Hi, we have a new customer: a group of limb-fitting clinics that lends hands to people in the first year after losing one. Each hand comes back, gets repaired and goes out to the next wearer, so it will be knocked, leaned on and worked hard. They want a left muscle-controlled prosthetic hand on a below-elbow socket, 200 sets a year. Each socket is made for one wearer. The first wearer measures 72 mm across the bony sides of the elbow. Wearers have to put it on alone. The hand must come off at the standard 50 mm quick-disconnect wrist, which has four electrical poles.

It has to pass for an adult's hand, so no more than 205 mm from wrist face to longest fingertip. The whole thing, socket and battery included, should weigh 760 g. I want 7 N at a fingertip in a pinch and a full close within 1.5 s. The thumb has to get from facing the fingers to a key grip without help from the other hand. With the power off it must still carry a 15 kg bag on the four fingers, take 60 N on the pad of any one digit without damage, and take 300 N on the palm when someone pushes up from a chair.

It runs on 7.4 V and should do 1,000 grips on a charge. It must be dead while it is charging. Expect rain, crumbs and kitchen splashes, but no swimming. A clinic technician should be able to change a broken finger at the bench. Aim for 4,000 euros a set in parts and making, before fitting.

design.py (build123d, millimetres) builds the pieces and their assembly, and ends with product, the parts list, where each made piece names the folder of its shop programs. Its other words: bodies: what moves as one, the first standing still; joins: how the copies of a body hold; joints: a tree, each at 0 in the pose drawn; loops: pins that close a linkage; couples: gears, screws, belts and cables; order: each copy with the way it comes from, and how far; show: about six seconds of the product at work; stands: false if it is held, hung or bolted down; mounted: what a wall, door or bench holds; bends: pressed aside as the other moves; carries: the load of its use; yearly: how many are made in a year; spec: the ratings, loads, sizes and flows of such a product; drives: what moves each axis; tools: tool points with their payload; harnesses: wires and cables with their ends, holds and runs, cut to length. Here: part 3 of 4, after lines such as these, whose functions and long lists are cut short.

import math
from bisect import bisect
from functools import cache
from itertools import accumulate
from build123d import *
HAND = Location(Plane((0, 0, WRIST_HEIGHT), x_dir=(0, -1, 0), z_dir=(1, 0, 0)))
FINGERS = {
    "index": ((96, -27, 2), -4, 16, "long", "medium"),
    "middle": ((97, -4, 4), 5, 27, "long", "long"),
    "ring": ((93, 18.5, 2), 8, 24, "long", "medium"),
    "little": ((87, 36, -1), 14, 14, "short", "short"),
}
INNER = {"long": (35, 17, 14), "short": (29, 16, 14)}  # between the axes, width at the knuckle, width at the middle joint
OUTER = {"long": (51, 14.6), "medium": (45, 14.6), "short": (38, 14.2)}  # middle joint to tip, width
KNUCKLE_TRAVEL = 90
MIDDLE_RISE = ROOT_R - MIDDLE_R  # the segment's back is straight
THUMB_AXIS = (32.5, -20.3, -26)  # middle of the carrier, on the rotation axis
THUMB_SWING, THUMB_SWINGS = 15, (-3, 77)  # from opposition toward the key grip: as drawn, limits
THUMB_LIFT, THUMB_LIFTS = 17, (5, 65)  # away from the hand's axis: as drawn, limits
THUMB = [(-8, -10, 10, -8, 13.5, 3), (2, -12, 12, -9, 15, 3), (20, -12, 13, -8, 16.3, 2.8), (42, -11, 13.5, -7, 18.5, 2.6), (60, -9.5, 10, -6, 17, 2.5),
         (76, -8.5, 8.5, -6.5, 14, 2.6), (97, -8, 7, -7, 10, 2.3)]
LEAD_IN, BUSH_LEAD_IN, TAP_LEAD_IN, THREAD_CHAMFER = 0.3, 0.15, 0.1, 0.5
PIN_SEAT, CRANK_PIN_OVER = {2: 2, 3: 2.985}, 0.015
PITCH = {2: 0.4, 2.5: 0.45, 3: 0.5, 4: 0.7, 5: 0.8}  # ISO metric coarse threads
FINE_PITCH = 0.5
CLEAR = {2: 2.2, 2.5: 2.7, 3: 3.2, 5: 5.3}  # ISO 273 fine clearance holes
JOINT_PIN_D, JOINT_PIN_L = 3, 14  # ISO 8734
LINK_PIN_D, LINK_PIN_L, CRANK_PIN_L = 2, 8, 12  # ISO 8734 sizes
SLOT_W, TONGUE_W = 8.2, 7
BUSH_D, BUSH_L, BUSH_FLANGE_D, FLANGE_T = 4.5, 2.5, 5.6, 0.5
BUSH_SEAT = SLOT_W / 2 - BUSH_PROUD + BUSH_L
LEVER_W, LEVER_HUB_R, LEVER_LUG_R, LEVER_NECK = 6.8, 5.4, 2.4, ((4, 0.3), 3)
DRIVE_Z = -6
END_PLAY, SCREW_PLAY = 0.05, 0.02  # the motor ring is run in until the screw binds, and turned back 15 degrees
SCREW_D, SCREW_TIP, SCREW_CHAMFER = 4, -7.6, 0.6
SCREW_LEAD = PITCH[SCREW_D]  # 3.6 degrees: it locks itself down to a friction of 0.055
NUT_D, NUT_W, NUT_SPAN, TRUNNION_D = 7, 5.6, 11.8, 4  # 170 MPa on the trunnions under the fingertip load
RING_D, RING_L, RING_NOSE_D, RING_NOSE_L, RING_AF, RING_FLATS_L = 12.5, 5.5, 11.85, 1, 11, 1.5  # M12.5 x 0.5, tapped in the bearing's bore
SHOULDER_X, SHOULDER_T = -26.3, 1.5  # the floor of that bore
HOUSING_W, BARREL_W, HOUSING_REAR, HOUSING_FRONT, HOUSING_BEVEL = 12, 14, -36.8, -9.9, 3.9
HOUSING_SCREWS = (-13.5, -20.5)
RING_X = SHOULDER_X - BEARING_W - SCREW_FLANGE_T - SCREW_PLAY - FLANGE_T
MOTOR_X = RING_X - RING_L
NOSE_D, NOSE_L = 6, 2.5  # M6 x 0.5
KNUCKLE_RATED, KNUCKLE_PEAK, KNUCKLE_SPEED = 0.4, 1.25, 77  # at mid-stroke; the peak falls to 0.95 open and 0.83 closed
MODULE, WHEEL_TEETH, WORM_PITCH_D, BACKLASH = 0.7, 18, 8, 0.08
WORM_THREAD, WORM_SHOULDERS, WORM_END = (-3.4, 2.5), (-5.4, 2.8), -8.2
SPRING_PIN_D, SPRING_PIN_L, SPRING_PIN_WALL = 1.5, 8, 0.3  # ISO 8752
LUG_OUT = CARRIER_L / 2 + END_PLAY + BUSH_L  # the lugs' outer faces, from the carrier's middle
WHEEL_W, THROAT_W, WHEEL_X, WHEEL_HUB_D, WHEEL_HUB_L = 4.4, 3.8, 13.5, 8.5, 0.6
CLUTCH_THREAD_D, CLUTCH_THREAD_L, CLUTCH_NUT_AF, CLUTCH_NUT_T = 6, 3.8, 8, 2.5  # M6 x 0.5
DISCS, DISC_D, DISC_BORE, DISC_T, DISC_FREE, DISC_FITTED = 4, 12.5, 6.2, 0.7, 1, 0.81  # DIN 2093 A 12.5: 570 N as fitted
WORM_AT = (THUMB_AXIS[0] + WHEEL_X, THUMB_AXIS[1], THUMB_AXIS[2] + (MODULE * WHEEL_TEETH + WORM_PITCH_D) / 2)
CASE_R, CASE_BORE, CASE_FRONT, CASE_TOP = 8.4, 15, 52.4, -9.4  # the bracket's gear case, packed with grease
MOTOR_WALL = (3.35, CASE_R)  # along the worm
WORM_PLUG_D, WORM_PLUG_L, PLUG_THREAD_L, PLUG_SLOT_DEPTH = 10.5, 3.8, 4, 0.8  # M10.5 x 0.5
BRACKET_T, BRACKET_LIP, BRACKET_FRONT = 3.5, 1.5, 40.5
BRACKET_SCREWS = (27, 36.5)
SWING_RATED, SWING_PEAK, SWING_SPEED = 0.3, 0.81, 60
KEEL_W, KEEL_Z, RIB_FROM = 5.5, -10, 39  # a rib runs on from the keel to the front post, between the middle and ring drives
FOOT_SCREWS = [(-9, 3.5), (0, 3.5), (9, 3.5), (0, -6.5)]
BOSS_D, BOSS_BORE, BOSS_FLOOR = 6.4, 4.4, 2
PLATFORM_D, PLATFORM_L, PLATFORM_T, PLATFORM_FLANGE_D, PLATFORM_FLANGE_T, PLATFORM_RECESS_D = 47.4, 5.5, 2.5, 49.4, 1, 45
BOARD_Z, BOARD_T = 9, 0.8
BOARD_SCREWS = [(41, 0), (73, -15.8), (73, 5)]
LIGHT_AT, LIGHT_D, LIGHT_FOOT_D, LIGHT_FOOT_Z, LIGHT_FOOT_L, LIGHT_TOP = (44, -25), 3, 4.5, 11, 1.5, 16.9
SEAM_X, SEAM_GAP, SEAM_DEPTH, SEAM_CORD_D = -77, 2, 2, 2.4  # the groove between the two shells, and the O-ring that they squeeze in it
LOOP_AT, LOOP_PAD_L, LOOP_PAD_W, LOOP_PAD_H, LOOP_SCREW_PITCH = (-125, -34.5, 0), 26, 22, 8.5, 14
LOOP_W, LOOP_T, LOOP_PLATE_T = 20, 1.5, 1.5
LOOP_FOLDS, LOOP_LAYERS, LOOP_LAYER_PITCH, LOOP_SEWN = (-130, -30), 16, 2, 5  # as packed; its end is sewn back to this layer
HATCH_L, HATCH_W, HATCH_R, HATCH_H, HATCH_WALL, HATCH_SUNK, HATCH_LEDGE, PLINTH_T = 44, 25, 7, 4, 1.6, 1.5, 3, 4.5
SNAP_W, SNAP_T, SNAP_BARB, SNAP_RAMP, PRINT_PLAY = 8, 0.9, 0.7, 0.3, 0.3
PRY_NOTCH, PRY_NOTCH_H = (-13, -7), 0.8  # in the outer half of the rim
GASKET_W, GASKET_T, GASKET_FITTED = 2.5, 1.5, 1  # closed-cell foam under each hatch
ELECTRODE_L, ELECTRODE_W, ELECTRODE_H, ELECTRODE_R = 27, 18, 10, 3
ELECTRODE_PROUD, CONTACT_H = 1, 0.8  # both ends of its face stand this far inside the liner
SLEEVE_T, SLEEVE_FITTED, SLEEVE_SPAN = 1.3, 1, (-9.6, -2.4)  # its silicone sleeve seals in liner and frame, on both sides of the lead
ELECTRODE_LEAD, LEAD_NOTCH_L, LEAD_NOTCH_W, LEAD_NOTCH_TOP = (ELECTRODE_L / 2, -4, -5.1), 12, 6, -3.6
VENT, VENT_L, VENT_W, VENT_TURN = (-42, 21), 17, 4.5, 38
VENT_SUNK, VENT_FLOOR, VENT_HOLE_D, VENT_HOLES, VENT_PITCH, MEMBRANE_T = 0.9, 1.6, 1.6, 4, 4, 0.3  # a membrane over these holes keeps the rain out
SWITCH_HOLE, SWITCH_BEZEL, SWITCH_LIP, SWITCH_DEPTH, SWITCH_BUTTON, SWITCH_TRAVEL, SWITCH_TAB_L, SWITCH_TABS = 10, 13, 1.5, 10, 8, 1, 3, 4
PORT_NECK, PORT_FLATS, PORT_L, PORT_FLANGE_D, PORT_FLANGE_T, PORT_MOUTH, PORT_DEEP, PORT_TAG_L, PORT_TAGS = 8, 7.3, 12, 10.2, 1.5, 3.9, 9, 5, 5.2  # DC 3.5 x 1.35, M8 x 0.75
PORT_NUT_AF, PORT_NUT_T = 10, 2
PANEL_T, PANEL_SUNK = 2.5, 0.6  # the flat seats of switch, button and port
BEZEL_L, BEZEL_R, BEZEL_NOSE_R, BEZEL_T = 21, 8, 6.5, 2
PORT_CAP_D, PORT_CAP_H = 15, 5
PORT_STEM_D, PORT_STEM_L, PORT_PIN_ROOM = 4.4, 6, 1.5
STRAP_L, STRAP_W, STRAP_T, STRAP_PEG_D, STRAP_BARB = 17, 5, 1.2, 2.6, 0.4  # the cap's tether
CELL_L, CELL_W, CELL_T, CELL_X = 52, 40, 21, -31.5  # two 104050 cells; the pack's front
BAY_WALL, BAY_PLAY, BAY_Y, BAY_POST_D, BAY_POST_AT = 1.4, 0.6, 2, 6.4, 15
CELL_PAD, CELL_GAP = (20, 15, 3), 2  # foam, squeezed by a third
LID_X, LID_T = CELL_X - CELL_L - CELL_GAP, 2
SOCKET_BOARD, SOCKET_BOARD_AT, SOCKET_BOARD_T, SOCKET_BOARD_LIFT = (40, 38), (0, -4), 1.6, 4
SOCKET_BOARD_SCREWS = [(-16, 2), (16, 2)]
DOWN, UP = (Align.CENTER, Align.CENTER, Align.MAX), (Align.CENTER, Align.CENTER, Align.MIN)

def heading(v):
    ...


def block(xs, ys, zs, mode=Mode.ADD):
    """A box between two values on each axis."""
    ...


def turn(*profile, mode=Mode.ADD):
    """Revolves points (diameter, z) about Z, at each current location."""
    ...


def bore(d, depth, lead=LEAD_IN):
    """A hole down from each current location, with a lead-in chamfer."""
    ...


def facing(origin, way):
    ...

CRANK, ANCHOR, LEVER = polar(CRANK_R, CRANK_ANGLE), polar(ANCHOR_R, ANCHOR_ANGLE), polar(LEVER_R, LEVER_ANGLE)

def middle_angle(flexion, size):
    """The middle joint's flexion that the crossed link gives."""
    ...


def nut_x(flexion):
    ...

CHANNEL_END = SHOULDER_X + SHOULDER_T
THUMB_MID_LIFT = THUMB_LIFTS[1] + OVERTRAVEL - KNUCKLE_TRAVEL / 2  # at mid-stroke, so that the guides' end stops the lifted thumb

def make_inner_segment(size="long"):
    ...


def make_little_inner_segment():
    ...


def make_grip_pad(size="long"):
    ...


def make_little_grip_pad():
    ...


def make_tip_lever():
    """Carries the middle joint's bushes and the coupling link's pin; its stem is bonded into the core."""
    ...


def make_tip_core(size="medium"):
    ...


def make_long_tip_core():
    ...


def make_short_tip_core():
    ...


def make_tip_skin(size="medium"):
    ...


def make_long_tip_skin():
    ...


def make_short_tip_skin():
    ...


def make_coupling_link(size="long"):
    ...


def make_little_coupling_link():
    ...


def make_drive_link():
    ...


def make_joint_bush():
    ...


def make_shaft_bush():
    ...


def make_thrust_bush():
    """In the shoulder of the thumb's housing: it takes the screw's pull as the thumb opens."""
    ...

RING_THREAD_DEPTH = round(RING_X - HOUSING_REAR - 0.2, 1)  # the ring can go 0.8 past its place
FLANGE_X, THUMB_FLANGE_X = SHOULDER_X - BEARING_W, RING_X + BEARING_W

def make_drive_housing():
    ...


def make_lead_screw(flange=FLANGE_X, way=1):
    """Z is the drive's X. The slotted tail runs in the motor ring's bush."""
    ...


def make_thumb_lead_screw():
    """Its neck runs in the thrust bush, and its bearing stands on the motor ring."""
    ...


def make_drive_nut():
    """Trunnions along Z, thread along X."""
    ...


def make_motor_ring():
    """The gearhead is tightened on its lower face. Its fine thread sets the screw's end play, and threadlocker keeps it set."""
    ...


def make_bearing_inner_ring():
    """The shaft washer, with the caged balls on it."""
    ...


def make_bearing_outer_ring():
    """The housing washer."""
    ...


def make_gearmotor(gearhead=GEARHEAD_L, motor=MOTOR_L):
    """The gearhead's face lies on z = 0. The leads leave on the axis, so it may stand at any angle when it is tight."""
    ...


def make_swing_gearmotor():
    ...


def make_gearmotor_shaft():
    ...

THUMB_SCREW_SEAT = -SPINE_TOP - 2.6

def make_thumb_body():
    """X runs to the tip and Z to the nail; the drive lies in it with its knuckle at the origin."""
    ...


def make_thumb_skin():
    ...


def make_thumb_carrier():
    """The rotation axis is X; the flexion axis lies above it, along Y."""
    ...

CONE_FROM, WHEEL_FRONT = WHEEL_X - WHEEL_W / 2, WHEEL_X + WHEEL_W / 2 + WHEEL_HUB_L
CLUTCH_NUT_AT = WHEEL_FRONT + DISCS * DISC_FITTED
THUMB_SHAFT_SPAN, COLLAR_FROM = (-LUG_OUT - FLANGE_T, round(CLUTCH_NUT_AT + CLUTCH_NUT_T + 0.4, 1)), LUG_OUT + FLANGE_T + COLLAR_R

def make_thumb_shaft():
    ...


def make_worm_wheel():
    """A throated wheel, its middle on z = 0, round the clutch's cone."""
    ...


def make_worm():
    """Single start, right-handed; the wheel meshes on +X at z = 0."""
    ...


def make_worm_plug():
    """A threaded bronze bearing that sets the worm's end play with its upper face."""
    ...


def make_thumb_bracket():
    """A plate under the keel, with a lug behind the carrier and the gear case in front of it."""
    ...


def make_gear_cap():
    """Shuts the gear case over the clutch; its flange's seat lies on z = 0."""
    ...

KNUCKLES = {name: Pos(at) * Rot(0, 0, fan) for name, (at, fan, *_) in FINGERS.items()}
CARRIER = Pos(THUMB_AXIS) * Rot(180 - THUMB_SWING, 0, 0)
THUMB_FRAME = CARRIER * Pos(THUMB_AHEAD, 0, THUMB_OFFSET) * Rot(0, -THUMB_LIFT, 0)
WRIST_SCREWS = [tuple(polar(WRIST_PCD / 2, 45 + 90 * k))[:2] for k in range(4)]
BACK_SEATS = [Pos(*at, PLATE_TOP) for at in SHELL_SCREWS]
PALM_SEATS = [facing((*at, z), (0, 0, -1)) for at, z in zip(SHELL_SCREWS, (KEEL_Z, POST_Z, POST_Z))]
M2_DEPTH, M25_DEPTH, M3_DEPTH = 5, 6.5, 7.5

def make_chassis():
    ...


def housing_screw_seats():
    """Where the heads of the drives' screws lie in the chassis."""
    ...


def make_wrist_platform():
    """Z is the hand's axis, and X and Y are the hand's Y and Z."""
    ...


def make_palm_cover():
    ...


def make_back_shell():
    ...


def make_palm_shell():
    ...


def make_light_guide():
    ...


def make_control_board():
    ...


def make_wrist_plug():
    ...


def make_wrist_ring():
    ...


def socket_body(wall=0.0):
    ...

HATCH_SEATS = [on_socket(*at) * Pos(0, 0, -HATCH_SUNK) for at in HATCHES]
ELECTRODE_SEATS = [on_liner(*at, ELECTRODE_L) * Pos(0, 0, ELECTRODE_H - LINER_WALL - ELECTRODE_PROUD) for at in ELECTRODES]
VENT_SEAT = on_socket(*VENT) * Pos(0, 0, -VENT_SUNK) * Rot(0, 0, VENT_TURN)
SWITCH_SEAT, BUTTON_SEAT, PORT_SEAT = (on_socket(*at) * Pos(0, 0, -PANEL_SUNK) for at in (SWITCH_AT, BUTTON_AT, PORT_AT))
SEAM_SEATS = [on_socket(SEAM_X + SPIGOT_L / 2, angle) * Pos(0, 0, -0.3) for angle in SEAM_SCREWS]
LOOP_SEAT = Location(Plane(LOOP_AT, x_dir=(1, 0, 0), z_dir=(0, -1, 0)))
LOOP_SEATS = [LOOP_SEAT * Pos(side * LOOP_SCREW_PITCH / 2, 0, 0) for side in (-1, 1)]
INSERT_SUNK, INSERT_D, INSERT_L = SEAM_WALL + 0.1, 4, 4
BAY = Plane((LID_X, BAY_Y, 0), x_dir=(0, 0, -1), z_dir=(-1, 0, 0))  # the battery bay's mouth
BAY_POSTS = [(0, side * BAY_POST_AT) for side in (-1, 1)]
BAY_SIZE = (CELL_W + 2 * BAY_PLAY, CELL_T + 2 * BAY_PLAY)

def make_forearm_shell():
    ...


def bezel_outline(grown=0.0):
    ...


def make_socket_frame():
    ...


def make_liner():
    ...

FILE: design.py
def make_shoulder_loop():
    """A strap with a sewn loop for the other arm, drawn folded; its screwed end lies on z = 0."""
    (rear, front), across = LOOP_FOLDS, (-LOOP_W / 2, LOOP_W / 2)
    seam, last = LOOP_SEWN * LOOP_LAYER_PITCH, (LOOP_LAYERS - 1) * LOOP_LAYER_PITCH
    with BuildPart() as loop:
        block((rear, LOOP_PAD_L / 2), across, (0, LOOP_T))
        for k in range(1, LOOP_LAYERS):
            z, fold = k * LOOP_LAYER_PITCH, rear if k % 2 else front - LOOP_T
            block((rear, front), across, (z, z + LOOP_T))
            block((fold, fold + LOOP_T), across, (z - LOOP_LAYER_PITCH, z + LOOP_T))
        for z in (seam, last):
            block((front - LOOP_T, front + 2 * LOOP_T), across, (z, z + LOOP_T))
        block((front + LOOP_T, front + 2 * LOOP_T), across, (seam, last + LOOP_T))
        with GridLocations(LOOP_SCREW_PITCH, 0, 2, 1):
            Cylinder(CLEAR[3] / 2, 4 * LOOP_T, mode=Mode.SUBTRACT)
    return loop.part


def make_loop_plate():
    """Spreads the screws' grip over the strap's end."""
    with BuildPart() as plate:
        with BuildSketch():
            RectangleRounded(LOOP_PAD_L, LOOP_W, 3)
            with GridLocations(LOOP_SCREW_PITCH, 0, 2, 1):
                Circle(CLEAR[3] / 2, mode=Mode.SUBTRACT)
        extrude(amount=LOOP_PLATE_T)
    return plate.part


def make_hatch():
    with BuildPart() as hatch:
        with BuildSketch():
            RectangleRounded(HATCH_L, HATCH_W, HATCH_R)
        extrude(amount=HATCH_H)
        fillet(hatch.edges().group_by(Axis.Z)[-1], HATCH_H - 0.5)
        with BuildSketch():
            RectangleRounded(HATCH_L - 4, HATCH_W - 4, HATCH_R - 2)
        extrude(amount=HATCH_H - HATCH_WALL, mode=Mode.SUBTRACT)
        for plane, size in ((Plane.XZ, HATCH_L), (Plane.YZ, HATCH_W)):  # four snap arms, whose ramps let go when it is prised up
            out, barb, under = size / 2 - HATCH_LEDGE - 0.1, size / 2 - HATCH_LEDGE + SNAP_BARB, -PLINTH_T - GASKET_FITTED
            with BuildSketch(plane):
                Polygon((out - SNAP_T, HATCH_H - HATCH_WALL), (out - SNAP_T, under - 2.2), (out - 0.1, under - 2.2), (barb, under - 0.8),
                        (barb, under - SNAP_RAMP), (out, under + 0.1), (out, HATCH_H - HATCH_WALL), align=None)
                mirror(about=Plane.YZ)
            extrude(amount=SNAP_W / 2, both=True)
        for side in (-1, 1):
            block(PRY_NOTCH, (side * (HATCH_W / 2 - 1), side * HATCH_W), (0, PRY_NOTCH_H), Mode.SUBTRACT)
    return hatch.part


def make_hatch_gasket():
    with BuildPart() as gasket:
        with BuildSketch():
            RectangleRounded(HATCH_L, HATCH_W, HATCH_R)
            offset(amount=-GASKET_W, mode=Mode.SUBTRACT)
        extrude(amount=GASKET_T)
    return gasket.part


def make_port_bezel():
    with BuildPart() as bezel:
        with BuildSketch():
            add(bezel_outline())
        extrude(amount=BEZEL_T)
        fillet(bezel.edges().group_by(Axis.Z)[-1], 1)
        with Locations((BEZEL_L, 0, 0)):
            Cylinder(1.5, PANEL_T, align=DOWN)  # a peg clocks it
        with BuildSketch():
            Circle((PORT_NECK + PRINT_PLAY) / 2)
            Rectangle(2 * PORT_NECK, PORT_FLATS + PRINT_PLAY, mode=Mode.INTERSECT)
        extrude(amount=BEZEL_T, mode=Mode.SUBTRACT)
    return bezel.part


def make_port_cap():
    """Its hollow stem plugs the charge socket round the pin; the socket's face lies on z = 0."""
    top = PORT_CAP_H - PORT_FLANGE_T
    with BuildPart() as cap:
        turn((0, -0.3), (PORT_PIN_ROOM, -0.3), (PORT_PIN_ROOM, -PORT_STEM_L), (PORT_MOUTH - 0.4, -PORT_STEM_L), (PORT_STEM_D, 0.8 - PORT_STEM_L), (PORT_STEM_D, 0), (PORT_FLANGE_D + 0.2, 0),
             (PORT_FLANGE_D + 0.4, -PORT_FLANGE_T), (PORT_CAP_D, -PORT_FLANGE_T), (PORT_CAP_D - 0.6, top), (10, top), (8, top - 1), (0, top - 1))
        fillet(cap.edges().group_by(Axis.Z)[-1], 0.8)
        with BuildSketch(Plane.XY.offset(-PORT_FLANGE_T)):  # a strap with a barbed peg keeps it on the frame
            SlotCenterToCenter(2 * STRAP_L, STRAP_W)
            with Locations((1 - PORT_CAP_D / 2, 0)):
                Rectangle(2 * STRAP_L, STRAP_W, align=(Align.MIN, Align.CENTER), mode=Mode.SUBTRACT)
        extrude(amount=STRAP_T)
        with Locations((-STRAP_L, 0, -PORT_FLANGE_T)):
            turn((0, 0), (STRAP_PEG_D, 0), (STRAP_PEG_D, -PANEL_T), (STRAP_PEG_D + 2 * STRAP_BARB, -PANEL_T), (STRAP_PEG_D - 1, -PANEL_T - 1.5), (0, -PANEL_T - 1.5))
    return cap.part


SOCKET_BOARD_POSTS = [(SOCKET_BOARD_AT[0] + x, SOCKET_BOARD_AT[1] + y) for x, y in SOCKET_BOARD_SCREWS]
CELL_LEAD_AT = (-18, 7)  # on the lid


def make_battery_lid():
    """Z points to the elbow; the socket's board stands on it."""
    with BuildPart() as lid:
        with BuildSketch():
            RectangleRounded(BAY_SIZE[0] + 2 * BAY_WALL, BAY_SIZE[1] + 2 * BAY_WALL, 3 + BAY_WALL)
            SlotCenterToCenter(2 * BAY_POST_AT, BAY_POST_D, rotation=90)
            with Locations(*BAY_POSTS):
                Circle(1.25, mode=Mode.SUBTRACT)
            with Locations((CELL_LEAD_AT[0] - 2, CELL_LEAD_AT[1] + 2)):
                RectangleRounded(11, 11, 2, mode=Mode.SUBTRACT)  # the pack's leads
        extrude(amount=LID_T)
        with Locations(*[(x, y, LID_T + SOCKET_BOARD_LIFT) for x, y in SOCKET_BOARD_POSTS]):
            Cylinder(2.5, SOCKET_BOARD_LIFT, align=DOWN)
            bore(1.7, SOCKET_BOARD_LIFT + LID_T - 0.6, 0.2)
    return lid.part


def make_socket_board():
    with BuildPart() as board:
        with BuildSketch():
            RectangleRounded(*SOCKET_BOARD, 1)
            with Locations(*SOCKET_BOARD_SCREWS):
                Circle(1.2, mode=Mode.SUBTRACT)
        extrude(amount=SOCKET_BOARD_T)
    return board.part


# ---------------------------------------------------------------- bought units of the socket, and standard parts

def make_battery():
    with BuildPart() as pack:
        with BuildSketch():
            RectangleRounded(CELL_W, CELL_T, 3)
        extrude(amount=CELL_L)
    return pack.part


def make_battery_pad():
    with BuildPart() as pad:
        Box(*CELL_PAD, align=DOWN)
    return pad.part


def make_electrode():
    with BuildPart() as electrode:
        with BuildSketch():
            RectangleRounded(ELECTRODE_L, ELECTRODE_W, ELECTRODE_R)
        extrude(amount=-ELECTRODE_H)
        fillet(electrode.edges().group_by(Axis.Z)[-1], 1.2)
        with Locations((0, 0, -ELECTRODE_H)):
            with GridLocations(9, 0, 3, 1):
                Box(5, 12, CONTACT_H, align=DOWN)  # skin contacts
    return electrode.part


def make_electrode_sleeve():
    bottom, top = SLEEVE_SPAN
    with BuildPart() as sleeve:
        with BuildSketch(Plane.XY.offset(bottom)):
            RectangleRounded(ELECTRODE_L + 2 * SLEEVE_T, ELECTRODE_W + 2 * SLEEVE_T, ELECTRODE_R + SLEEVE_T)
        extrude(amount=top - bottom)
        chamfer(sleeve.edges().group_by(Axis.Z)[-1], LEAD_IN)
        with BuildSketch():
            RectangleRounded(ELECTRODE_L, ELECTRODE_W, ELECTRODE_R)
        extrude(amount=bottom, mode=Mode.SUBTRACT)
        with Locations(ELECTRODE_LEAD):
            Box(4 * SLEEVE_T, 3.2, 1.8, mode=Mode.SUBTRACT)
    return sleeve.part


def make_seam_seal():
    """An O-ring, as stretched into the seam's groove."""
    path = socket_body(SEAM_DEPTH - SEAM_CORD_D / 2).split(Plane.YZ.offset(SEAM_X - SEAM_GAP / 2), Keep.TOP).faces().sort_by(Axis.X)[0].outer_wire()
    with BuildPart() as seal:
        with BuildSketch(Plane(path @ 0, x_dir=(1, 0, 0), z_dir=path % 0)):
            Circle(SEAM_CORD_D / 2)
        sweep(path=path)
    return seal.part


def make_vent_membrane():
    with BuildPart() as membrane:
        with BuildSketch():
            SlotOverall(VENT_L - 0.5, VENT_W - 0.5)
        extrude(amount=MEMBRANE_T)
    return membrane.part


def make_switch_body(leads=False):
    r = SWITCH_HOLE / 2 - 0.1
    with BuildPart() as switch:
        Cylinder(SWITCH_BEZEL / 2, SWITCH_LIP, align=UP)
        fillet(switch.edges().group_by(Axis.Z)[-1], SWITCH_LIP / 2)
        Cylinder(r, SWITCH_DEPTH, align=DOWN)
        with BuildSketch(Plane.XZ):  # sprung wings catch behind the panel
            Polygon((r - 1, -PANEL_T), (r - 1, 1 - SWITCH_DEPTH), (r - 0.3, 1 - SWITCH_DEPTH), (r + 0.45, -PANEL_T), align=None)
            mirror(about=Plane.YZ)
        extrude(amount=1.2, both=True)
        with Locations((0, 0, -2 - SWITCH_TRAVEL)):
            Cylinder(SWITCH_BUTTON / 2 + 0.05, 10, align=UP, mode=Mode.SUBTRACT)
        with Locations((0, 0, -SWITCH_DEPTH)):
            if leads:  # they are potted in a block
                Box(2, SWITCH_TABS + 1, SWITCH_TAB_L, align=DOWN)
            else:
                with GridLocations(0, SWITCH_TABS, 1, 2):
                    Box(2, 0.5, SWITCH_TAB_L, align=DOWN)
    return switch.part


def make_switch_button():
    with BuildPart() as button:
        with Locations((0, 0, -2)):
            Cylinder(SWITCH_BUTTON / 2, 2 + SWITCH_LIP + 1.5 * SWITCH_TRAVEL, align=UP)
        fillet(button.edges().group_by(Axis.Z)[-1], 1)
    return button.part


def make_charge_socket():
    with BuildPart() as socket:
        Cylinder(PORT_NECK / 2, PORT_L, align=DOWN)
        Box(PORT_NECK, PORT_FLATS, 2 * PORT_L, mode=Mode.INTERSECT)  # two flats keep it from turning
        Cylinder(PORT_FLANGE_D / 2, PORT_FLANGE_T, align=UP)
        chamfer(socket.edges().group_by(Axis.Z)[-1], 0.5)
        with Locations((0, 0, PORT_FLANGE_T)):
            Cylinder(PORT_MOUTH / 2, PORT_DEEP, align=DOWN, mode=Mode.SUBTRACT)
        with Locations((0, 0, -PORT_L)):
            with GridLocations(0, PORT_TAGS, 1, 2):
                Box(1.6, 0.3, PORT_TAG_L, align=DOWN)
    return socket.part


def make_charge_socket_nut():
    with BuildPart() as nut:
        with BuildSketch():
            RegularPolygon(PORT_NUT_AF / 2, 6, major_radius=False)
            Circle(PORT_NECK / 2, mode=Mode.SUBTRACT)
        extrude(amount=-PORT_NUT_T)
    return nut.part


def make_pin(d, length):
    """ISO 8734."""
    with BuildPart() as pin:
        Cylinder(d / 2, length, align=UP)
        chamfer(pin.edges().filter_by(GeomType.CIRCLE), d / 10)
    return pin.part


def make_spring_pin():
    """ISO 8752, as closed by its hole."""
    with BuildPart() as pin:
        add(make_pin(SPRING_PIN_D, SPRING_PIN_L))
        Hole(SPRING_PIN_D / 2 - SPRING_PIN_WALL)
        block((-0.05, 0.05), (0, SPRING_PIN_D), (0, SPRING_PIN_L), Mode.SUBTRACT)
    return pin.part


def make_screw(kind, d, length):
    """ISO 4762 cap, ISO 10642 countersunk, ISO 7380 button, ISO 7045 pan and tapping screws."""
    head, key = {"ISO4762": ([(d, 0), (1.4 * d + 1, 0), (1.4 * d + 1, 0.9 * d), (1.25 * d + 1, d)], 0.75 * d),
                 "ISO10642": ([(d, -0.62 * d), (2.24 * d, 0)], 0.65 * d),
                 "ISO7380": ([(d, 0), (1.9 * d, 0), (1.9 * d, 0.1 * d), (1.5 * d, 0.38 * d), (0.85 * d, 0.55 * d)], 0.65 * d),
                 "ISO7045": ([(d, 0), (2 * d, 0), (2 * d, 0.36 * d), (1.2 * d, 0.8 * d)], 0.6 * d),
                 "TAPPING": ([(d, 0), (1.9 * d, 0), (1.9 * d, 0.48 * d), (1.27 * d, 0.83 * d)], 0.6 * d)}[kind]
    tip = [(0.2 * d, -length), (d, 0.8 * d - length)] if kind == "TAPPING" else [(0.76 * d, -length), (d, 0.12 * d - length)]
    top = head[-1][1]
    with BuildPart() as screw:
        turn((0, -length), *tip, *head, (0, top))
        with BuildSketch(Plane.XY.offset(top)):
            if kind in ("ISO7045", "TAPPING"):
                Rectangle(1.8 * key, key / 3)
                Rectangle(key / 3, 1.8 * key)
            else:
                RegularPolygon(key / 2, 6, major_radius=False)
        extrude(amount=-0.45 * d, mode=Mode.SUBTRACT)
    return screw.part


def make_clutch_nut():
    with BuildPart() as nut:
        with BuildSketch():
            RegularPolygon(CLUTCH_NUT_AF / 2, 6, major_radius=False)
        extrude(amount=CLUTCH_NUT_T)
        face, corners = CLUTCH_NUT_AF - 0.2, CLUTCH_NUT_AF + 1.4
        turn((0, 0), (face, 0), (corners, THREAD_CHAMFER), (corners, CLUTCH_NUT_T - THREAD_CHAMFER), (face, CLUTCH_NUT_T), (0, CLUTCH_NUT_T), mode=Mode.INTERSECT)
        Hole(CLUTCH_THREAD_D / 2)
    return nut.part


def make_disc_spring():
    """DIN 2093, drawn unloaded, its middle on z = 0."""
    half = DISC_FREE / 2
    with BuildPart() as spring:
        turn((DISC_D, -half), (DISC_D, DISC_T - half), (DISC_BORE, half), (DISC_BORE, half - DISC_T))
    return spring.part


def make_insert():
    with BuildPart() as insert:
        Cylinder(INSERT_D / 2, INSERT_L, align=DOWN)
        Hole(1.5)
    return insert.part


# ---------------------------------------------------------------- places in the product

ALONG, ACROSS = Location(Plane.YZ), Location(Plane.XZ)  # a piece's Z along a finger, and across it
DRIVES = {**{name: HAND * knuckle for name, knuckle in KNUCKLES.items()}, "thumb": HAND * THUMB_FRAME * Rot(0, 180, 0)}
FLEXION = {**{name: finger[2] for name, finger in FINGERS.items()}, "thumb": KNUCKLE_TRAVEL / 2 + THUMB_LIFT - THUMB_MID_LIFT}
SIZE = {name: finger[3] for name, finger in FINGERS.items()}
INNERS = {name: DRIVES[name] * Rot(0, FLEXION[name], 0) for name in DRIVES}
OUTERS = {name: INNERS[name] * Pos(INNER[SIZE[name]][0], 0, MIDDLE_RISE) * Rot(0, middle_angle(FLEXION[name], SIZE[name]), 0) for name in FINGERS}
CRANKS = {name: INNERS[name] * Pos(CRANK.X, 0, CRANK.Y) for name in DRIVES}
ANCHORS = {name: DRIVES[name] * Pos(ANCHOR.X, 0, ANCHOR.Y) for name in FINGERS}
LEVERS = {name: OUTERS[name] * Pos(LEVER.X, 0, LEVER.Y) for name in FINGERS}
NUTS = {name: DRIVES[name] * Pos(nut_x(FLEXION[name]), 0, DRIVE_Z) for name in DRIVES}
SHAFT = HAND * CARRIER * ALONG * Rot(0, 0, -90)
WHEEL = HAND * Location(Plane(THUMB_AXIS, x_dir=(0, 0, 1), z_dir=(1, 0, 0)).offset(WHEEL_X))
WORM = HAND * Location(Plane(WORM_AT, x_dir=(0, 0, -1), z_dir=(0, 1, 0)))
SWING_MOTOR = WORM * Pos(0, 0, MOTOR_WALL[1]) * Rot(0, 180, 0)
LID = HAND * Location(BAY)

PORT = HAND * PORT_SEAT * Pos(0, 0, BEZEL_T)


def on_screw(name, x):
    return DRIVES[name] * Pos(x, 0, DRIVE_Z) * ALONG


BEARINGS = {**{name: on_screw(name, FLANGE_X) for name in FINGERS}, "thumb": on_screw("thumb", THUMB_FLANGE_X) * Rot(180, 0, 0)}


def link_place(start, end, y=0.0):
    """A link's first eye on one pin, pointing at the other."""
    to = (start.inverse() * end).position
    return start * Pos(0, y, 0) * ACROSS * Rot(0, 0, heading(Vector(to.X, to.Z)))


def pin_place(at, length):
    return at * ACROSS * Pos(0, 0, -length / 2)


if __name__ == "__main__":
    housing, lead_screw, drive_nut, motor_ring, tip_lever = make_drive_housing(), make_lead_screw(), make_drive_nut(), make_motor_ring(), make_tip_lever()
    inner_ring, outer_ring, gearmotor, gearmotor_shaft = make_bearing_inner_ring(), make_bearing_outer_ring(), make_gearmotor(), make_gearmotor_shaft()
    inner_segment, grip_pad, coupling_link, drive_link = make_inner_segment(), make_grip_pad(), make_coupling_link(), make_drive_link()
    tip_core, tip_skin, joint_bush, shaft_bush = make_tip_core(), make_tip_skin(), make_joint_bush(), make_shaft_bush()
    joint_pin, crank_pin, link_pin = make_pin(JOINT_PIN_D, JOINT_PIN_L), make_pin(LINK_PIN_D + CRANK_PIN_OVER, CRANK_PIN_L), make_pin(LINK_PIN_D, LINK_PIN_L)
    hatch, electrode, insert, switch_body, switch_button = make_hatch(), make_electrode(), make_insert(), make_switch_body(), make_switch_button()
    hatch_gasket, electrode_sleeve = make_hatch_gasket(), make_electrode_sleeve()
    long_screw, short_screw, foot_screw = make_screw("ISO10642", 2, 8), make_screw("ISO10642", 2, 6), make_screw("ISO10642", 3, 8)
    shell_screw, frame_screw, board_screw = make_screw("ISO4762", 2, 6), make_screw("ISO4762", 2.5, 8), make_screw("ISO7045", 2, 4)
    seam_screw, lid_screw, spring_pin, disc_spring = make_screw("ISO7380", 3, 8), make_screw("TAPPING", 2.2, 6.5), make_spring_pin(), make_disc_spring()
    assembly = Compound(children=[
        HAND * make_forearm_shell(),  # Forearm shell-1
        HAND * make_socket_frame(),  # Socket frame-1
        HAND * make_liner(),  # Liner-1
        *[HAND * seat * Pos(0, 0, GASKET_FITTED) * hatch for seat in HATCH_SEATS],  # Hatch
        *[HAND * seat * hatch_gasket for seat in HATCH_SEATS],  # Hatch gasket
        HAND * make_seam_seal(),  # Seam seal-1
        HAND * VENT_SEAT * make_vent_membrane(),  # Vent membrane-1
        *[HAND * seat * electrode for seat in ELECTRODE_SEATS],  # Electrode
        *[HAND * seat * electrode_sleeve for seat in ELECTRODE_SEATS],  # Electrode sleeve
        *[HAND * seat * Pos(0, 0, -INSERT_SUNK) * insert for seat in SEAM_SEATS],  # Insert
        *[HAND * seat * seam_screw for seat in SEAM_SEATS],  # Seam screw
        *[HAND * seat * insert for seat in LOOP_SEATS],  # Insert
        *[HAND * seat * Pos(0, 0, LOOP_T + LOOP_PLATE_T) * seam_screw for seat in LOOP_SEATS],  # Seam screw
        HAND * LOOP_SEAT * make_shoulder_loop(),  # Shoulder loop-1
        HAND * LOOP_SEAT * Pos(0, 0, LOOP_T) * make_loop_plate(),  # Loop plate-1
        HAND * SWITCH_SEAT * switch_body,  # Power switch-1
        HAND * SWITCH_SEAT * switch_button,  # Power button-1
        HAND * BUTTON_SEAT * make_switch_body(True),  # Grip switch-1
        HAND * BUTTON_SEAT * switch_button,  # Grip button-1
        HAND * PORT_SEAT * make_port_bezel(),  # Port bezel-1
        PORT * make_charge_socket(),  # Charge socket-1
        HAND * PORT_SEAT * Pos(0, 0, -PANEL_T) * make_charge_socket_nut(),  # Charge socket nut-1
        PORT * Pos(0, 0, PORT_FLANGE_T) * make_port_cap(),  # Port cap-1
        LID * Pos(0, 0, LID_X - CELL_X) * make_battery(),  # Battery-1
        LID * make_battery_lid(),  # Battery lid-1
        LID * make_battery_pad(),  # Battery pad-1
        LID * Pos(*SOCKET_BOARD_AT, LID_T + SOCKET_BOARD_LIFT) * make_socket_board(),  # Socket board-1
        *[LID * Pos(*at, LID_T) * lid_screw for at in BAY_POSTS],  # Lid screw
        *[LID * Pos(*at, LID_T + SOCKET_BOARD_LIFT + SOCKET_BOARD_T) * lid_screw for at in SOCKET_BOARD_POSTS],  # Lid screw
        HAND * ALONG * make_wrist_ring(),  # Wrist ring-1
        HAND * ALONG * make_wrist_plug(),  # Wrist plug-1
        HAND * ALONG * make_wrist_platform(),  # Wrist platform-1
        HAND * make_chassis(),  # Chassis-1
        *[HAND * facing((0, y, z), (-1, 0, 0)) * foot_screw for y, z in FOOT_SCREWS],  # Foot screw
        *[HAND * ALONG * Pos(*at, PLATFORM_T) * frame_screw for at in WRIST_SCREWS],  # Cap screw
        *[HAND * facing((x, 0, KEEL_Z - BRACKET_T), (0, 0, -1)) * frame_screw for x in BRACKET_SCREWS],  # Cap screw
        *[drive * housing for drive in DRIVES.values()],  # Drive housing
        *[on_screw(name, 0) * lead_screw for name in FINGERS],  # Lead screw
        on_screw("thumb", 0) * make_thumb_lead_screw(),  # Thumb lead screw-1
        on_screw("thumb", SHOULDER_X) * make_thrust_bush(),  # Thrust bush-1
        *[at * inner_ring for at in BEARINGS.values()],  # Bearing inner ring
        *[at * outer_ring for at in BEARINGS.values()],  # Bearing outer ring
        *[on_screw(name, MOTOR_X) * motor_ring for name in DRIVES],  # Motor ring
        *[on_screw(name, MOTOR_X) * gearmotor for name in DRIVES],  # Gearmotor
        *[on_screw(name, MOTOR_X) * gearmotor_shaft for name in DRIVES],  # Gearmotor shaft
        *[nut * ACROSS * drive_nut for nut in NUTS.values()],  # Drive nut
        *[link_place(NUTS[name], CRANKS[name], side * (NUT_W + SLOT_W) / 4) * drive_link for name in DRIVES for side in (-1, 1)],  # Drive link
        *[HAND * seat * long_screw for (name, _), seat in housing_screw_seats().items() if name in ("index", "ring")],  # Long drive screw
        *[HAND * seat * short_screw for (name, _), seat in housing_screw_seats().items() if name in ("middle", "little")],  # Short drive screw
        *[INNERS[name] * inner_segment for name in FINGERS if SIZE[name] == "long"],  # Inner segment
        *[INNERS[name] * grip_pad for name in FINGERS if SIZE[name] == "long"],  # Grip pad
        *[link_place(ANCHORS[name], LEVERS[name]) * coupling_link for name in FINGERS if SIZE[name] == "long"],  # Coupling link
        INNERS["little"] * make_little_inner_segment(),  # Little inner segment-1
        INNERS["little"] * make_little_grip_pad(),  # Little grip pad-1
        link_place(ANCHORS["little"], LEVERS["little"]) * make_little_coupling_link(),  # Little coupling link-1
        *[at * tip_lever for at in OUTERS.values()],  # Tip lever
        *[OUTERS[name] * tip_core for name in ("index", "ring")],  # Tip core
        *[OUTERS[name] * tip_skin for name in ("index", "ring")],  # Tip skin
        OUTERS["middle"] * make_long_tip_core(),  # Long tip core-1
        OUTERS["middle"] * make_long_tip_skin(),  # Long tip skin-1
        OUTERS["little"] * make_short_tip_core(),  # Short tip core-1
        OUTERS["little"] * make_short_tip_skin(),  # Short tip skin-1
        *[at * facing((0, side * BUSH_SEAT, 0), (0, -side, 0)) * joint_bush for at in INNERS.values() for side in (-1, 1)],  # Joint bush
        *[at * facing((0, side * LEVER_W / 2, 0), (0, -side, 0)) * joint_bush for at in OUTERS.values() for side in (-1, 1)],  # Joint bush
        *[pin_place(at, JOINT_PIN_L) * joint_pin for at in (*DRIVES.values(), *OUTERS.values())],  # Joint pin
        *[pin_place(at, CRANK_PIN_L) * crank_pin for at in CRANKS.values()],  # Crank pin
        *[pin_place(at, LINK_PIN_L) * link_pin for at in (*ANCHORS.values(), *LEVERS.values())],  # Link pin
        HAND * THUMB_FRAME * make_thumb_body(),  # Thumb body-1
        HAND * THUMB_FRAME * make_thumb_skin(),  # Thumb skin-1
        HAND * CARRIER * make_thumb_carrier(),  # Thumb carrier-1
        HAND * make_thumb_bracket(),  # Thumb bracket-1
        SHAFT * make_thumb_shaft(),  # Thumb shaft-1
        *[SHAFT * facing((0, 0, side * LUG_OUT), (0, 0, -side)) * shaft_bush for side in (-1, 1)],  # Shaft bush
        WORM * Pos(0, 0, MOTOR_WALL[0]) * shaft_bush,  # Shaft bush-3
        *[on_screw(name, RING_X) * Rot(180, 0, 0) * shaft_bush for name in FINGERS],  # Shaft bush
        WHEEL * make_worm_wheel(),  # Worm wheel-1
        *[SHAFT * Pos(0, 0, WHEEL_FRONT + (k + 0.5) * DISC_FITTED) * Rot(180 * (k + 1), 0, 0) * disc_spring for k in range(DISCS)],  # Clutch spring
        SHAFT * Pos(0, 0, CLUTCH_NUT_AT) * make_clutch_nut(),  # Clutch nut-1
        HAND * Pos(CASE_FRONT, *THUMB_AXIS[1:]) * ALONG * make_gear_cap(),  # Gear cap-1
        pin_place(SHAFT, SPRING_PIN_L) * spring_pin,  # Spring pin-1
        WORM * make_worm(),  # Worm-1
        WORM * Pos(0, 0, WORM_SHOULDERS[0] - END_PLAY - WORM_PLUG_L) * make_worm_plug(),  # Worm plug-1
        SWING_MOTOR * make_swing_gearmotor(),  # Swing gearmotor-1
        SWING_MOTOR * gearmotor_shaft,  # Swing gearmotor shaft-1
        HAND * Pos(0, 0, BOARD_Z) * make_control_board(),  # Control board-1
        *[HAND * Pos(*at, BOARD_Z + BOARD_T) * board_screw for at in BOARD_SCREWS],  # Board screw
        HAND * Pos(*LIGHT_AT, LIGHT_FOOT_Z) * make_light_guide(),  # Light guide-1
        HAND * make_back_shell(),  # Back shell-1
        HAND * make_palm_shell(),  # Palm shell-1
        *[HAND * seat * Pos(0, 0, BOSS_FLOOR) * shell_screw for seat in BACK_SEATS],  # Shell screw
        *[HAND * seat * Pos(0, 0, BOSS_FLOOR) * shell_screw for seat in PALM_SEATS],  # Shell screw
        *[DRIVES["thumb"] * Pos(x, 0, -THUMB_SCREW_SEAT) * shell_screw for x in HOUSING_SCREWS],  # Shell screw
        HAND * make_palm_cover(),  # Palm cover-1
    ])


# ---------------------------------------------------------------- the product

def spot(place, *at):
    return [round(v, 3) for v in (place * Pos(*at) if at else place).position]


def way(place, *along):
    return [round(v, 6) for v in ((place * Pos(*along)).position - place.position).normalized()]


def made(name, material, finish, **more):
    return {name: {"folder": name.lower().replace(" ", "_"), "material": material, "finish": finish, **more}}


def thread(male, d, pitch, start, end):
    return {"male": male, "d": d, "pitch": pitch, "from": list(start), "to": list(end)}


def hinge(name, on, moves, place, axis=(0, 1, 0), **more):
    return {"name": name, "type": "hinge", "on": on, "moves": moves, "at": spot(place), "axis": way(place, *axis), **more}


def put(copies, place=None, along=None, travel=25):
    step = {"put": [copies] if isinstance(copies, str) else list(copies)}
    return {**step, "from": way(place, *along), "travel": travel} if along else step


def put_by(copy, place, *moves):
    """A step of several straight moves, from the copy's place outward."""
    return {"put": [copy], "path": [[round(v * Vector(move).length, 3) for v in way(place, *move)] for move in moves]}


def numbered(name, first, last):
    return [f"{name}-{n}" for n in range(first, last + 1)]


ALUMINIUM, STAINLESS, SPRING_STEEL, BRONZE = "aluminium 7075-T6", "stainless steel 303", "stainless spring steel 301", "phosphor bronze"
HARD_STAINLESS = "stainless steel 420"
BLACK, ANODISED, RUBBER, TIP_RUBBER, WHITE = "#23282c", "#1e2427 anodised", "#23282c rubber", "#414a4d rubber", "#eceee4 plastic"
GEARMOTOR = "coreless DC motor 10 x 24, 6 V 1 A, 4.6 mN m stall, with 21:1 planetary gearhead, magnetic encoder and axial leads"
SWING_GEARMOTOR = "coreless DC motor 10 x 16, 6 V 0.5 A, 2 mN m stall, with 84:1 planetary gearhead, magnetic encoder and axial leads"
THRUST_BEARING = "thrust ball bearing F6-12M, 6 x 12 x 4.5, stainless, 1590 N static"
WRIST = "quick-disconnect prosthetic wrist, 50 mm lamination ring, with ball lock, detents and 4-pole coaxial rotary contact"
POWER_SWITCH = "sealed round snap-in push switch, hole 10, latching, 4 A 30 V"
GRIP_SWITCH = "sealed round snap-in push switch, hole 10, momentary, 1 A 30 V, lit red and green with a common anode, with leads"
ELECTRODE = "myoelectric skin electrode for sealed sockets, with amplifier, 27 x 18 x 10, 3.3 V, with silicone sleeve and leads"
CHARGE_SOCKET = "two-pole charge jack for a 3.5 x 1.35 plug, M8 neck, 12 V 1 A"
NOSE_THREAD = [thread(True, NOSE_D, FINE_PITCH, (0, 0, 0), (0, 0, NOSE_L))]
SCREW_THREAD = [thread(True, SCREW_D, SCREW_LEAD, (0, 0, CHANNEL_END), (0, 0, SCREW_TIP))]

pieces = {
    **made("Forearm shell", "PA12", WHITE), **made("Socket frame", "PA12", WHITE), **made("Hatch", "PA12", WHITE), **made("Battery lid", "PA12", WHITE),
    **made("Liner", "PA12", "#b9a6bd plastic"), **made("Hatch gasket", "foam", "#b4b8b0 rubber"),
    **made("Port bezel", "PA12", "#a3adba plastic"), **made("Port cap", "silicone", "#555d5f rubber"),
    **made("Socket board", "FR4", "green"), **made("Control board", "FR4", "green"),
    **made("Loop plate", ALUMINIUM, ANODISED),
    **made("Wrist platform", ALUMINIUM, "aluminium"), **made("Chassis", ALUMINIUM, "aluminium"),
    **made("Drive housing", ALUMINIUM, ANODISED, threads=[thread(False, RING_D, FINE_PITCH, (HOUSING_REAR, 0, DRIVE_Z), (HOUSING_REAR + RING_THREAD_DEPTH, 0, DRIVE_Z))]),
    **made("Lead screw", STAINLESS, "stainless steel", threads=SCREW_THREAD), **made("Thumb lead screw", STAINLESS, "stainless steel", threads=SCREW_THREAD),
    **made("Drive nut", BRONZE, "bronze", threads=[thread(False, SCREW_D, SCREW_LEAD, (-NUT_D / 2, 0, 0), (NUT_D / 2, 0, 0))]),
    **made("Motor ring", ALUMINIUM, "aluminium", threads=[thread(True, RING_D, FINE_PITCH, (0, 0, 0), (0, 0, RING_L - RING_NOSE_L)),
                                                          thread(False, NOSE_D, FINE_PITCH, (0, 0, 0), (0, 0, RING_L - BUSH_L))]),
    **made("Drive link", SPRING_STEEL, "stainless steel"),
    **made("Coupling link", SPRING_STEEL, "stainless steel"), **made("Little coupling link", SPRING_STEEL, "stainless steel"),
    **made("Inner segment", ALUMINIUM, ANODISED), **made("Little inner segment", ALUMINIUM, ANODISED), **made("Tip lever", ALUMINIUM, ANODISED),
    **made("Grip pad", "silicone", TIP_RUBBER), **made("Little grip pad", "silicone", TIP_RUBBER),
    **made("Tip core", "PA12", "black plastic"), **made("Long tip core", "PA12", "black plastic"), **made("Short tip core", "PA12", "black plastic"),
    **made("Tip skin", "silicone", TIP_RUBBER), **made("Long tip skin", "silicone", TIP_RUBBER), **made("Short tip skin", "silicone", TIP_RUBBER),
    **made("Joint bush", BRONZE, "bronze"), **made("Shaft bush", BRONZE, "bronze"), **made("Thrust bush", BRONZE, "bronze"),
    **made("Thumb body", "PA12", f"{BLACK} plastic"), **made("Thumb skin", "silicone", RUBBER),
    **made("Thumb carrier", ALUMINIUM, ANODISED),
    **made("Thumb shaft", HARD_STAINLESS, "stainless steel", threads=[
        thread(True, CLUTCH_THREAD_D, FINE_PITCH, (0, 0, THUMB_SHAFT_SPAN[1] - CLUTCH_THREAD_L), (0, 0, THUMB_SHAFT_SPAN[1]))]),
    **made("Thumb bracket", ALUMINIUM, ANODISED, threads=[thread(False, d, FINE_PITCH, *[(WORM_AT[0], WORM_AT[1] + side * y, WORM_AT[2]) for y in (CASE_R, CASE_R - length)])
                                                          for d, side, length in ((WORM_PLUG_D, -1, PLUG_THREAD_L), (NOSE_D, 1, NOSE_L))]),
    **made("Worm wheel", BRONZE, "bronze"), **made("Worm", HARD_STAINLESS, "stainless steel"), **made("Gear cap", ALUMINIUM, "aluminium"),
    **made("Worm plug", BRONZE, "bronze", threads=[thread(True, WORM_PLUG_D, FINE_PITCH, (0, 0, 0), (0, 0, WORM_PLUG_L))]),
    **made("Light guide", "acrylic", "#3f6bff plastic"),
    **made("Back shell", "PA12", "black plastic"), **made("Palm shell", "PA12", "black plastic"), **made("Palm cover", "silicone", RUBBER),
    "Gearmotor": {"bought": GEARMOTOR, "material": "steel", "finish": "steel", "grams": 13, "threads": NOSE_THREAD},
    "Gearmotor shaft": {"bought": GEARMOTOR, "material": "steel", "finish": "steel", "grams": 0.3},
    "Swing gearmotor": {"bought": SWING_GEARMOTOR, "material": "steel", "finish": "steel", "grams": 11, "threads": NOSE_THREAD},
    "Swing gearmotor shaft": {"bought": SWING_GEARMOTOR, "material": "steel", "finish": "steel", "grams": 0.3},
    "Bearing inner ring": {"bought": THRUST_BEARING, "material": "stainless steel 440C", "finish": "stainless steel", "grams": 1.4},
    "Bearing outer ring": {"bought": THRUST_BEARING, "material": "stainless steel 440C", "finish": "stainless steel", "grams": 0.8},
    "Clutch spring": {"bought": "disc spring DIN 2093 A, 12.5 x 6.2 x 0.7, 660 N", "material": SPRING_STEEL, "finish": "stainless steel", "grams": 0.5, "flexible": True},
    "Clutch nut": {"bought": "thin hexagon nut M6 x 0.5, 8 across flats, 2.5 high", "material": "stainless steel 304", "finish": "stainless steel", "grams": 0.55,
                   "threads": [thread(False, CLUTCH_THREAD_D, FINE_PITCH, (0, 0, 0), (0, 0, CLUTCH_NUT_T))]},
    "Wrist ring": {"bought": WRIST, "material": "aluminium", "finish": ANODISED, "grams": 45},
    "Wrist plug": {"bought": WRIST, "material": "aluminium", "finish": "aluminium", "grams": 35,
                   "threads": [thread(False, 2.5, PITCH[2.5], (*at, 0), (*at, -M25_DEPTH)) for at in WRIST_SCREWS]},
    "Battery": {"bought": "lithium polymer pack, two 104050 cells in series, 7.4 V 2200 mAh 6 A, with protection, balancer, thermistor and leads",
                "material": "foil pouch, lithium polymer", "finish": "blue plastic", "grams": 84},
    "Electrode": {"bought": ELECTRODE, "material": "ABS", "finish": "#b9b69d plastic", "grams": 4.5},
    "Electrode sleeve": {"bought": ELECTRODE, "material": "silicone", "finish": "#b9b69d rubber", "grams": 0.9},
    "Seam seal": {"bought": "O-ring 67 x 2.4, silicone 50 Shore A", "material": "silicone", "finish": "#aab8c8 rubber", "grams": 1.1},
    "Vent membrane": {"bought": "self-adhesive waterproof vent membrane on a polyester backing, oblong 16.5 x 4 x 0.3", "material": "PET", "finish": "#3a3a30 plastic", "grams": 0.02},
    "Power switch": {"bought": POWER_SWITCH, "material": "PA6", "finish": "#9a625c plastic", "grams": 1.5},
    "Power button": {"bought": POWER_SWITCH, "material": "PC", "finish": "#a8504c plastic", "grams": 0.3},
    "Grip switch": {"bought": GRIP_SWITCH, "material": "PA6", "finish": "#9fb8d0 plastic", "grams": 1.5},
    "Grip button": {"bought": GRIP_SWITCH, "material": "PC", "finish": "#6f93b8 plastic", "grams": 0.3},
    "Charge socket": {"bought": CHARGE_SOCKET, "material": "pa6, glass-filled", "finish": "black plastic", "grams": 1, "threads": [thread(True, PORT_NECK, 0.75, (0, 0, -PORT_L), (0, 0, 0))]},
    "Charge socket nut": {"bought": CHARGE_SOCKET, "material": "brass, nickel-plated", "finish": "nickel", "grams": 0.6, "threads": [thread(False, PORT_NECK, 0.75, (0, 0, -PORT_NUT_T), (0, 0, 0))]},
    **{name: {"bought": f"hardened and ground dowel pin ISO 8734, {d} m6 x {length}", "material": HARD_STAINLESS, "finish": "stainless steel", "grams": grams}
       for name, d, length, grams in (("Joint pin", JOINT_PIN_D, JOINT_PIN_L, 0.76), ("Link pin", LINK_PIN_D, LINK_PIN_L, 0.19))},
    "Crank pin": {"bought": f"hardened and ground oversize dowel pin, {LINK_PIN_D} s6 x {CRANK_PIN_L}", "material": HARD_STAINLESS, "finish": "stainless steel", "grams": 0.3},
    "Spring pin": {"bought": "slotted roll pin ISO 8752, 1.5 x 8", "material": HARD_STAINLESS, "finish": "stainless steel", "grams": 0.07},
    "Battery pad": {"bought": "self-adhesive EPDM foam pad 20 x 15 x 3", "material": "foam", "finish": "black rubber", "grams": 0.15},
    "Shoulder loop": {"bought": "prosthetic shoulder strap of polyester webbing 20 x 1.5, 1.7 m, with a sewn loop for the other arm, cut to the wearer",
                      "material": "PET", "finish": f"{BLACK} plastic", "grams": 42},
    "Foot screw": {"bought": "ISO10642 M3x8"}, "Cap screw": {"bought": "ISO4762 M2.5x8"}, "Shell screw": {"bought": "ISO4762 M2x6"},
    "Long drive screw": {"bought": "ISO10642 M2x8"}, "Short drive screw": {"bought": "ISO10642 M2x6"}, "Board screw": {"bought": "ISO7045 M2x4"},
    "Seam screw": {"bought": "ISO7380 M3x8", "finish": "#e4e7df paint"}, "Insert": {"bought": "INSERT M3x4"}, "Lid screw": {"bought": "TAPPING 2.2x6.5"},
}

bodies = {
    "socket": ["Forearm shell-1"],
    "palm": ["Wrist plug-1", "Wrist platform-1", "Chassis-1", "Thumb bracket-1", "Worm plug-1", "Swing gearmotor-1", "Control board-1", "Light guide-1", "Back shell-1",
             "Palm shell-1", "Palm cover-1", "Gear cap-1", *numbered("Foot screw", 1, 4), *numbered("Cap screw", 1, 6), *numbered("Long drive screw", 1, 4),
             *numbered("Short drive screw", 1, 4), *numbered("Shaft bush", 1, 3), *numbered("Board screw", 1, 3), *numbered("Shell screw", 1, 6)],
    "thumb carrier": ["Thumb carrier-1", "Thumb shaft-1", "Worm wheel-1", *numbered("Clutch spring", 1, DISCS), "Clutch nut-1", "Spring pin-1"],
    "thumb worm": ["Worm-1", "Swing gearmotor shaft-1"],
    "thumb": ["Thumb body-1", "Thumb skin-1", *numbered("Shell screw", 7, 8)],
    "power button": ["Power button-1"], "grip button": ["Grip button-1"], "port cap": ["Port cap-1"],
}
joints = [
    hinge("wrist", "socket", "palm", HAND, (1, 0, 0), holds_by=["Wrist ring-1", "Wrist plug-1"]),  # turned by hand over detents; a whole turn lets the hand go
    hinge("thumb rotation", "palm", "thumb carrier", SHAFT, (0, 0, -1), range=[limit - THUMB_SWING for limit in THUMB_SWINGS]),
    hinge("thumb worm", "palm", "thumb worm", WORM, (0, 0, 1)),
    hinge("thumb flexion", "thumb carrier", "thumb", HAND * THUMB_FRAME, range=[THUMB_LIFT - limit for limit in THUMB_LIFTS[::-1]]),
    *[{"name": name, "type": "slide", "on": "socket", "moves": name, "at": spot(HAND * seat), "axis": way(HAND * seat, 0, 0, -1), "range": [0, SWITCH_TRAVEL], "holds_by": pair}
      for name, seat, pair in (("power button", SWITCH_SEAT, ["Power switch-1", "Power button-1"]), ("grip button", BUTTON_SEAT, ["Grip switch-1", "Grip button-1"]))],
    {"name": "port cap", "type": "slide", "on": "socket", "moves": "port cap", "at": spot(PORT), "axis": way(PORT, 0, 0, 1), "range": [0, 30], "loose": True,
     "holds_by": ["Port cap-1", "Charge socket-1"]},
]
joins = [
    ["Wrist ring-1", "Forearm shell-1", "glue"], ["Battery pad-1", "Battery lid-1", "glue"],
    ["Power switch-1", "Socket frame-1", "snap"], ["Grip switch-1", "Forearm shell-1", "snap"], *[[hatch, "Socket frame-1", "snap"] for hatch in numbered("Hatch", 1, 2)],
    *[[insert, "Socket frame-1", "press"] for insert in numbered("Insert", 1, len(SEAM_SEATS + LOOP_SEATS))],  # knurled, and melted in
    ["Liner-1", "Socket frame-1", "glue"], *[[sleeve, "Liner-1", "press"] for sleeve in numbered("Electrode sleeve", 1, 4)],
    ["Vent membrane-1", "Forearm shell-1", "glue"], *[[gasket, "Socket frame-1", "glue"] for gasket in numbered("Hatch gasket", 1, 2)],  # these are self-adhesive
    *[[bush, "Thumb bracket-1", "press"] for bush in numbered("Shaft bush", 1, 3)], ["Gear cap-1", "Thumb bracket-1", "press"],
    *[["Spring pin-1", piece, "press"] for piece in ("Thumb carrier-1", "Thumb shaft-1")],
    ["Thumb skin-1", "Thumb body-1", "overmould"], ["Light guide-1", "Back shell-1", "glue"],
]
couples = [{"follows": "thumb worm", "drive": "thumb rotation", "ratio": -WHEEL_TEETH, "between": ["Worm-1", "Worm wheel-1"]}]
# A drive's rating is for running: a grip is held unpowered
drives = [{"joint": "thumb rotation", "by": ["Swing gearmotor-1", "Swing gearmotor shaft-1"], "rated": SWING_RATED, "peak": SWING_PEAK, "speed": SWING_SPEED}]
loops, tools, drive_steps, finger_steps = [], [], {}, {}

for n, name in enumerate(DRIVES, 1):  # the five screw drives; the thumb's travels with the thumb and pushes against its carrier
    drive = DRIVES[name]
    base, fork, axis = ("thumb", "thumb carrier", "thumb flexion") if name == "thumb" else ("palm", f"{name} inner", f"{name} knuckle")
    forked = {"thumb": "Thumb carrier-1", "little": "Little inner segment-1"}.get(name, f"Inner segment-{n}")
    links, bushes, ring = numbered("Drive link", 2 * n - 1, 2 * n), numbered("Joint bush", 2 * n - 1, 2 * n), f"Motor ring-{n}"
    screw, screw_bush, bush_seat = ("Thumb lead screw-1", "Thrust bush-1", f"Drive housing-{n}") if name == "thumb" else (f"Lead screw-{n}", f"Shaft bush-{n + 3}", ring)
    bodies[base] += [*(f"{piece}-{n}" for piece in ("Drive housing", "Bearing outer ring", "Motor ring", "Gearmotor", "Joint pin")), screw_bush]
    bodies.setdefault(fork, [forked]).extend([*bushes, f"Crank pin-{n}"])
    bodies[f"{name} screw"] = [screw, f"Bearing inner ring-{n}", f"Gearmotor shaft-{n}"]
    bodies[f"{name} nut"] = [f"Drive nut-{n}"]
    if name in FINGERS:
        joints.append(hinge(axis, base, fork, drive, range=[-FLEXION[name], KNUCKLE_TRAVEL - FLEXION[name]]))
    joints += [{"name": f"{name} nut", "type": "slide", "on": base, "moves": f"{name} nut", "at": spot(NUTS[name]), "axis": way(drive, 1, 0, 0)},
               hinge(f"{name} screw", base, f"{name} screw", on_screw(name, FLANGE_X), (0, 0, 1))]
    for side, link in zip(("first", "second"), links):
        bodies[f"{name} {side} link"] = [link]
        joints.append(hinge(f"{name} {side} link", fork, f"{name} {side} link", CRANKS[name]))
        loops.append({"between": [f"{name} {side} link", f"{name} nut"], "at": spot(NUTS[name]), "axis": way(drive, 0, 1, 0)})
    couples.append({"follows": f"{name} screw", "drive": f"{name} nut", "ratio": -360 / SCREW_LEAD, "between": [screw, f"Drive nut-{n}"]})
    drives.append({"joint": axis, "by": [f"Gearmotor-{n}", f"Gearmotor shaft-{n}"], "rated": KNUCKLE_RATED, "peak": KNUCKLE_PEAK, "speed": KNUCKLE_SPEED})
    joins += [[f"Joint pin-{n}", f"Drive housing-{n}", "press"], [f"Crank pin-{n}", forked, "press"], [screw_bush, bush_seat, "press"],
              *[[bush, forked, "press"] for bush in bushes], [ring, f"Drive housing-{n}", "glue"]]
    drive_steps[name] = [  # gearhead and ring carry a dry coat of threadlocker, which cures once the end play is set
        put(f"Drive housing-{n}"), *([] if name in FINGERS else [put(screw_bush, drive, (-1, 0, 0))]),
        {"group": f"{name} yoke", "steps": [put(f"Drive nut-{n}"), put(links[0], drive, (0, -1, 0)), put(links[1], drive, (0, 1, 0))]},
        put_by(f"@{name} yoke", drive, (HOUSING_FRONT + TRUNNION_D / 2 + 0.5 - nut_x(FLEXION[name]), 0, 0), (0, 0, -20)),
        {"group": f"{name} spindle", "steps": [put(screw), put([f"Bearing inner ring-{n}", f"Bearing outer ring-{n}"], BEARINGS[name], (0, 0, 1), 30)]},
        put(f"@{name} spindle", drive, (-1, 0, 0), 35),
        {"group": f"{name} motor", "steps": [put(ring), *([put(screw_bush, drive, (1, 0, 0))] if name in FINGERS else []),
                                             put([f"Gearmotor-{n}", f"Gearmotor shaft-{n}"], drive, (-1, 0, 0))]},
        put(f"@{name} motor", drive, (-1, 0, 0)),
    ]


def bush_steps(bushes, place):
    """A pair of bushes is pressed in from the two outer faces."""
    return [put(bush, place, (0, side, 0)) for bush, side in zip(bushes, (-1, 1))]


for n, (name, (*_, inner, outer)) in enumerate(FINGERS.items(), 1):  # the four fingers
    segment, pad, coupler = (f"Little {piece.lower()}-1" if inner == "short" else f"{piece}-{n}" for piece in ("Inner segment", "Grip pad", "Coupling link"))
    core, skin = (f"Tip {piece}-{(n + 1) // 2}" if outer == "medium" else f"{outer.title()} tip {piece}-1" for piece in ("core", "skin"))
    bushes, middle_pin, lever, lever_pin = numbered("Joint bush", 2 * n + 9, 2 * n + 10), f"Joint pin-{n + 5}", f"Tip lever-{n}", f"Link pin-{n + 4}"
    bodies["palm"].append(f"Link pin-{n}")
    bodies[f"{name} inner"] += [pad, middle_pin]
    bodies[f"{name} outer"], bodies[f"{name} coupler"] = [lever, core, skin, *bushes, lever_pin], [coupler]
    joints += [hinge(f"{name} middle joint", f"{name} inner", f"{name} outer", OUTERS[name]), hinge(f"{name} coupler", "palm", f"{name} coupler", ANCHORS[name])]
    loops.append({"between": [f"{name} coupler", f"{name} outer"], "at": spot(LEVERS[name]), "axis": way(LEVERS[name], 0, 1, 0)})
    joins += [[middle_pin, segment, "press"], [skin, core, "overmould"], [pad, segment, "glue"],  # primer and silicone adhesive
              [core, lever, "glue"], *[[bush, lever, "press"] for bush in bushes]]
    tools.append({"on": skin, "at": spot(OUTERS[name], OUTER[outer][0] - 7, 0, -6), "payload_kg": 0.7})
    finger_steps[name] = [
        *drive_steps[name],
        {"group": f"{name} tip", "steps": [put(lever), *bush_steps(bushes, OUTERS[name]), put(coupler, OUTERS[name], (-1, 0, -1), 30), put(lever_pin, OUTERS[name], (0, 1, 0)),
                                           {"group": f"{name} cap", "steps": [put(core), put(skin, OUTERS[name], (1, 0, 0), 55)]},  # moulded on
                                           put(f"@{name} cap", OUTERS[name], (1, 0, 0))]},
        put(f"@{name} tip", DRIVES[name], (1, 0, 0.3)),
        put(f"Link pin-{n}", DRIVES[name], (0, 1, 0)),
        {"group": f"{name} segment", "steps": [put(segment), *bush_steps(numbered("Joint bush", 2 * n - 1, 2 * n), INNERS[name])]},
        put(f"@{name} segment", DRIVES[name], (0, 0, 1), 30),
        put([f"Joint pin-{n}", f"Crank pin-{n}", middle_pin], DRIVES[name], (0, 1, 0)),  # the links' eyes are held in line from the open palm side
        put(pad, INNERS[name], (0, 0, -1)),
    ]
tools.append({"on": "Thumb skin-1", "at": spot(HAND * THUMB_FRAME, THUMB[-1][0] - 8, 0, -7), "payload_kg": 0.7})
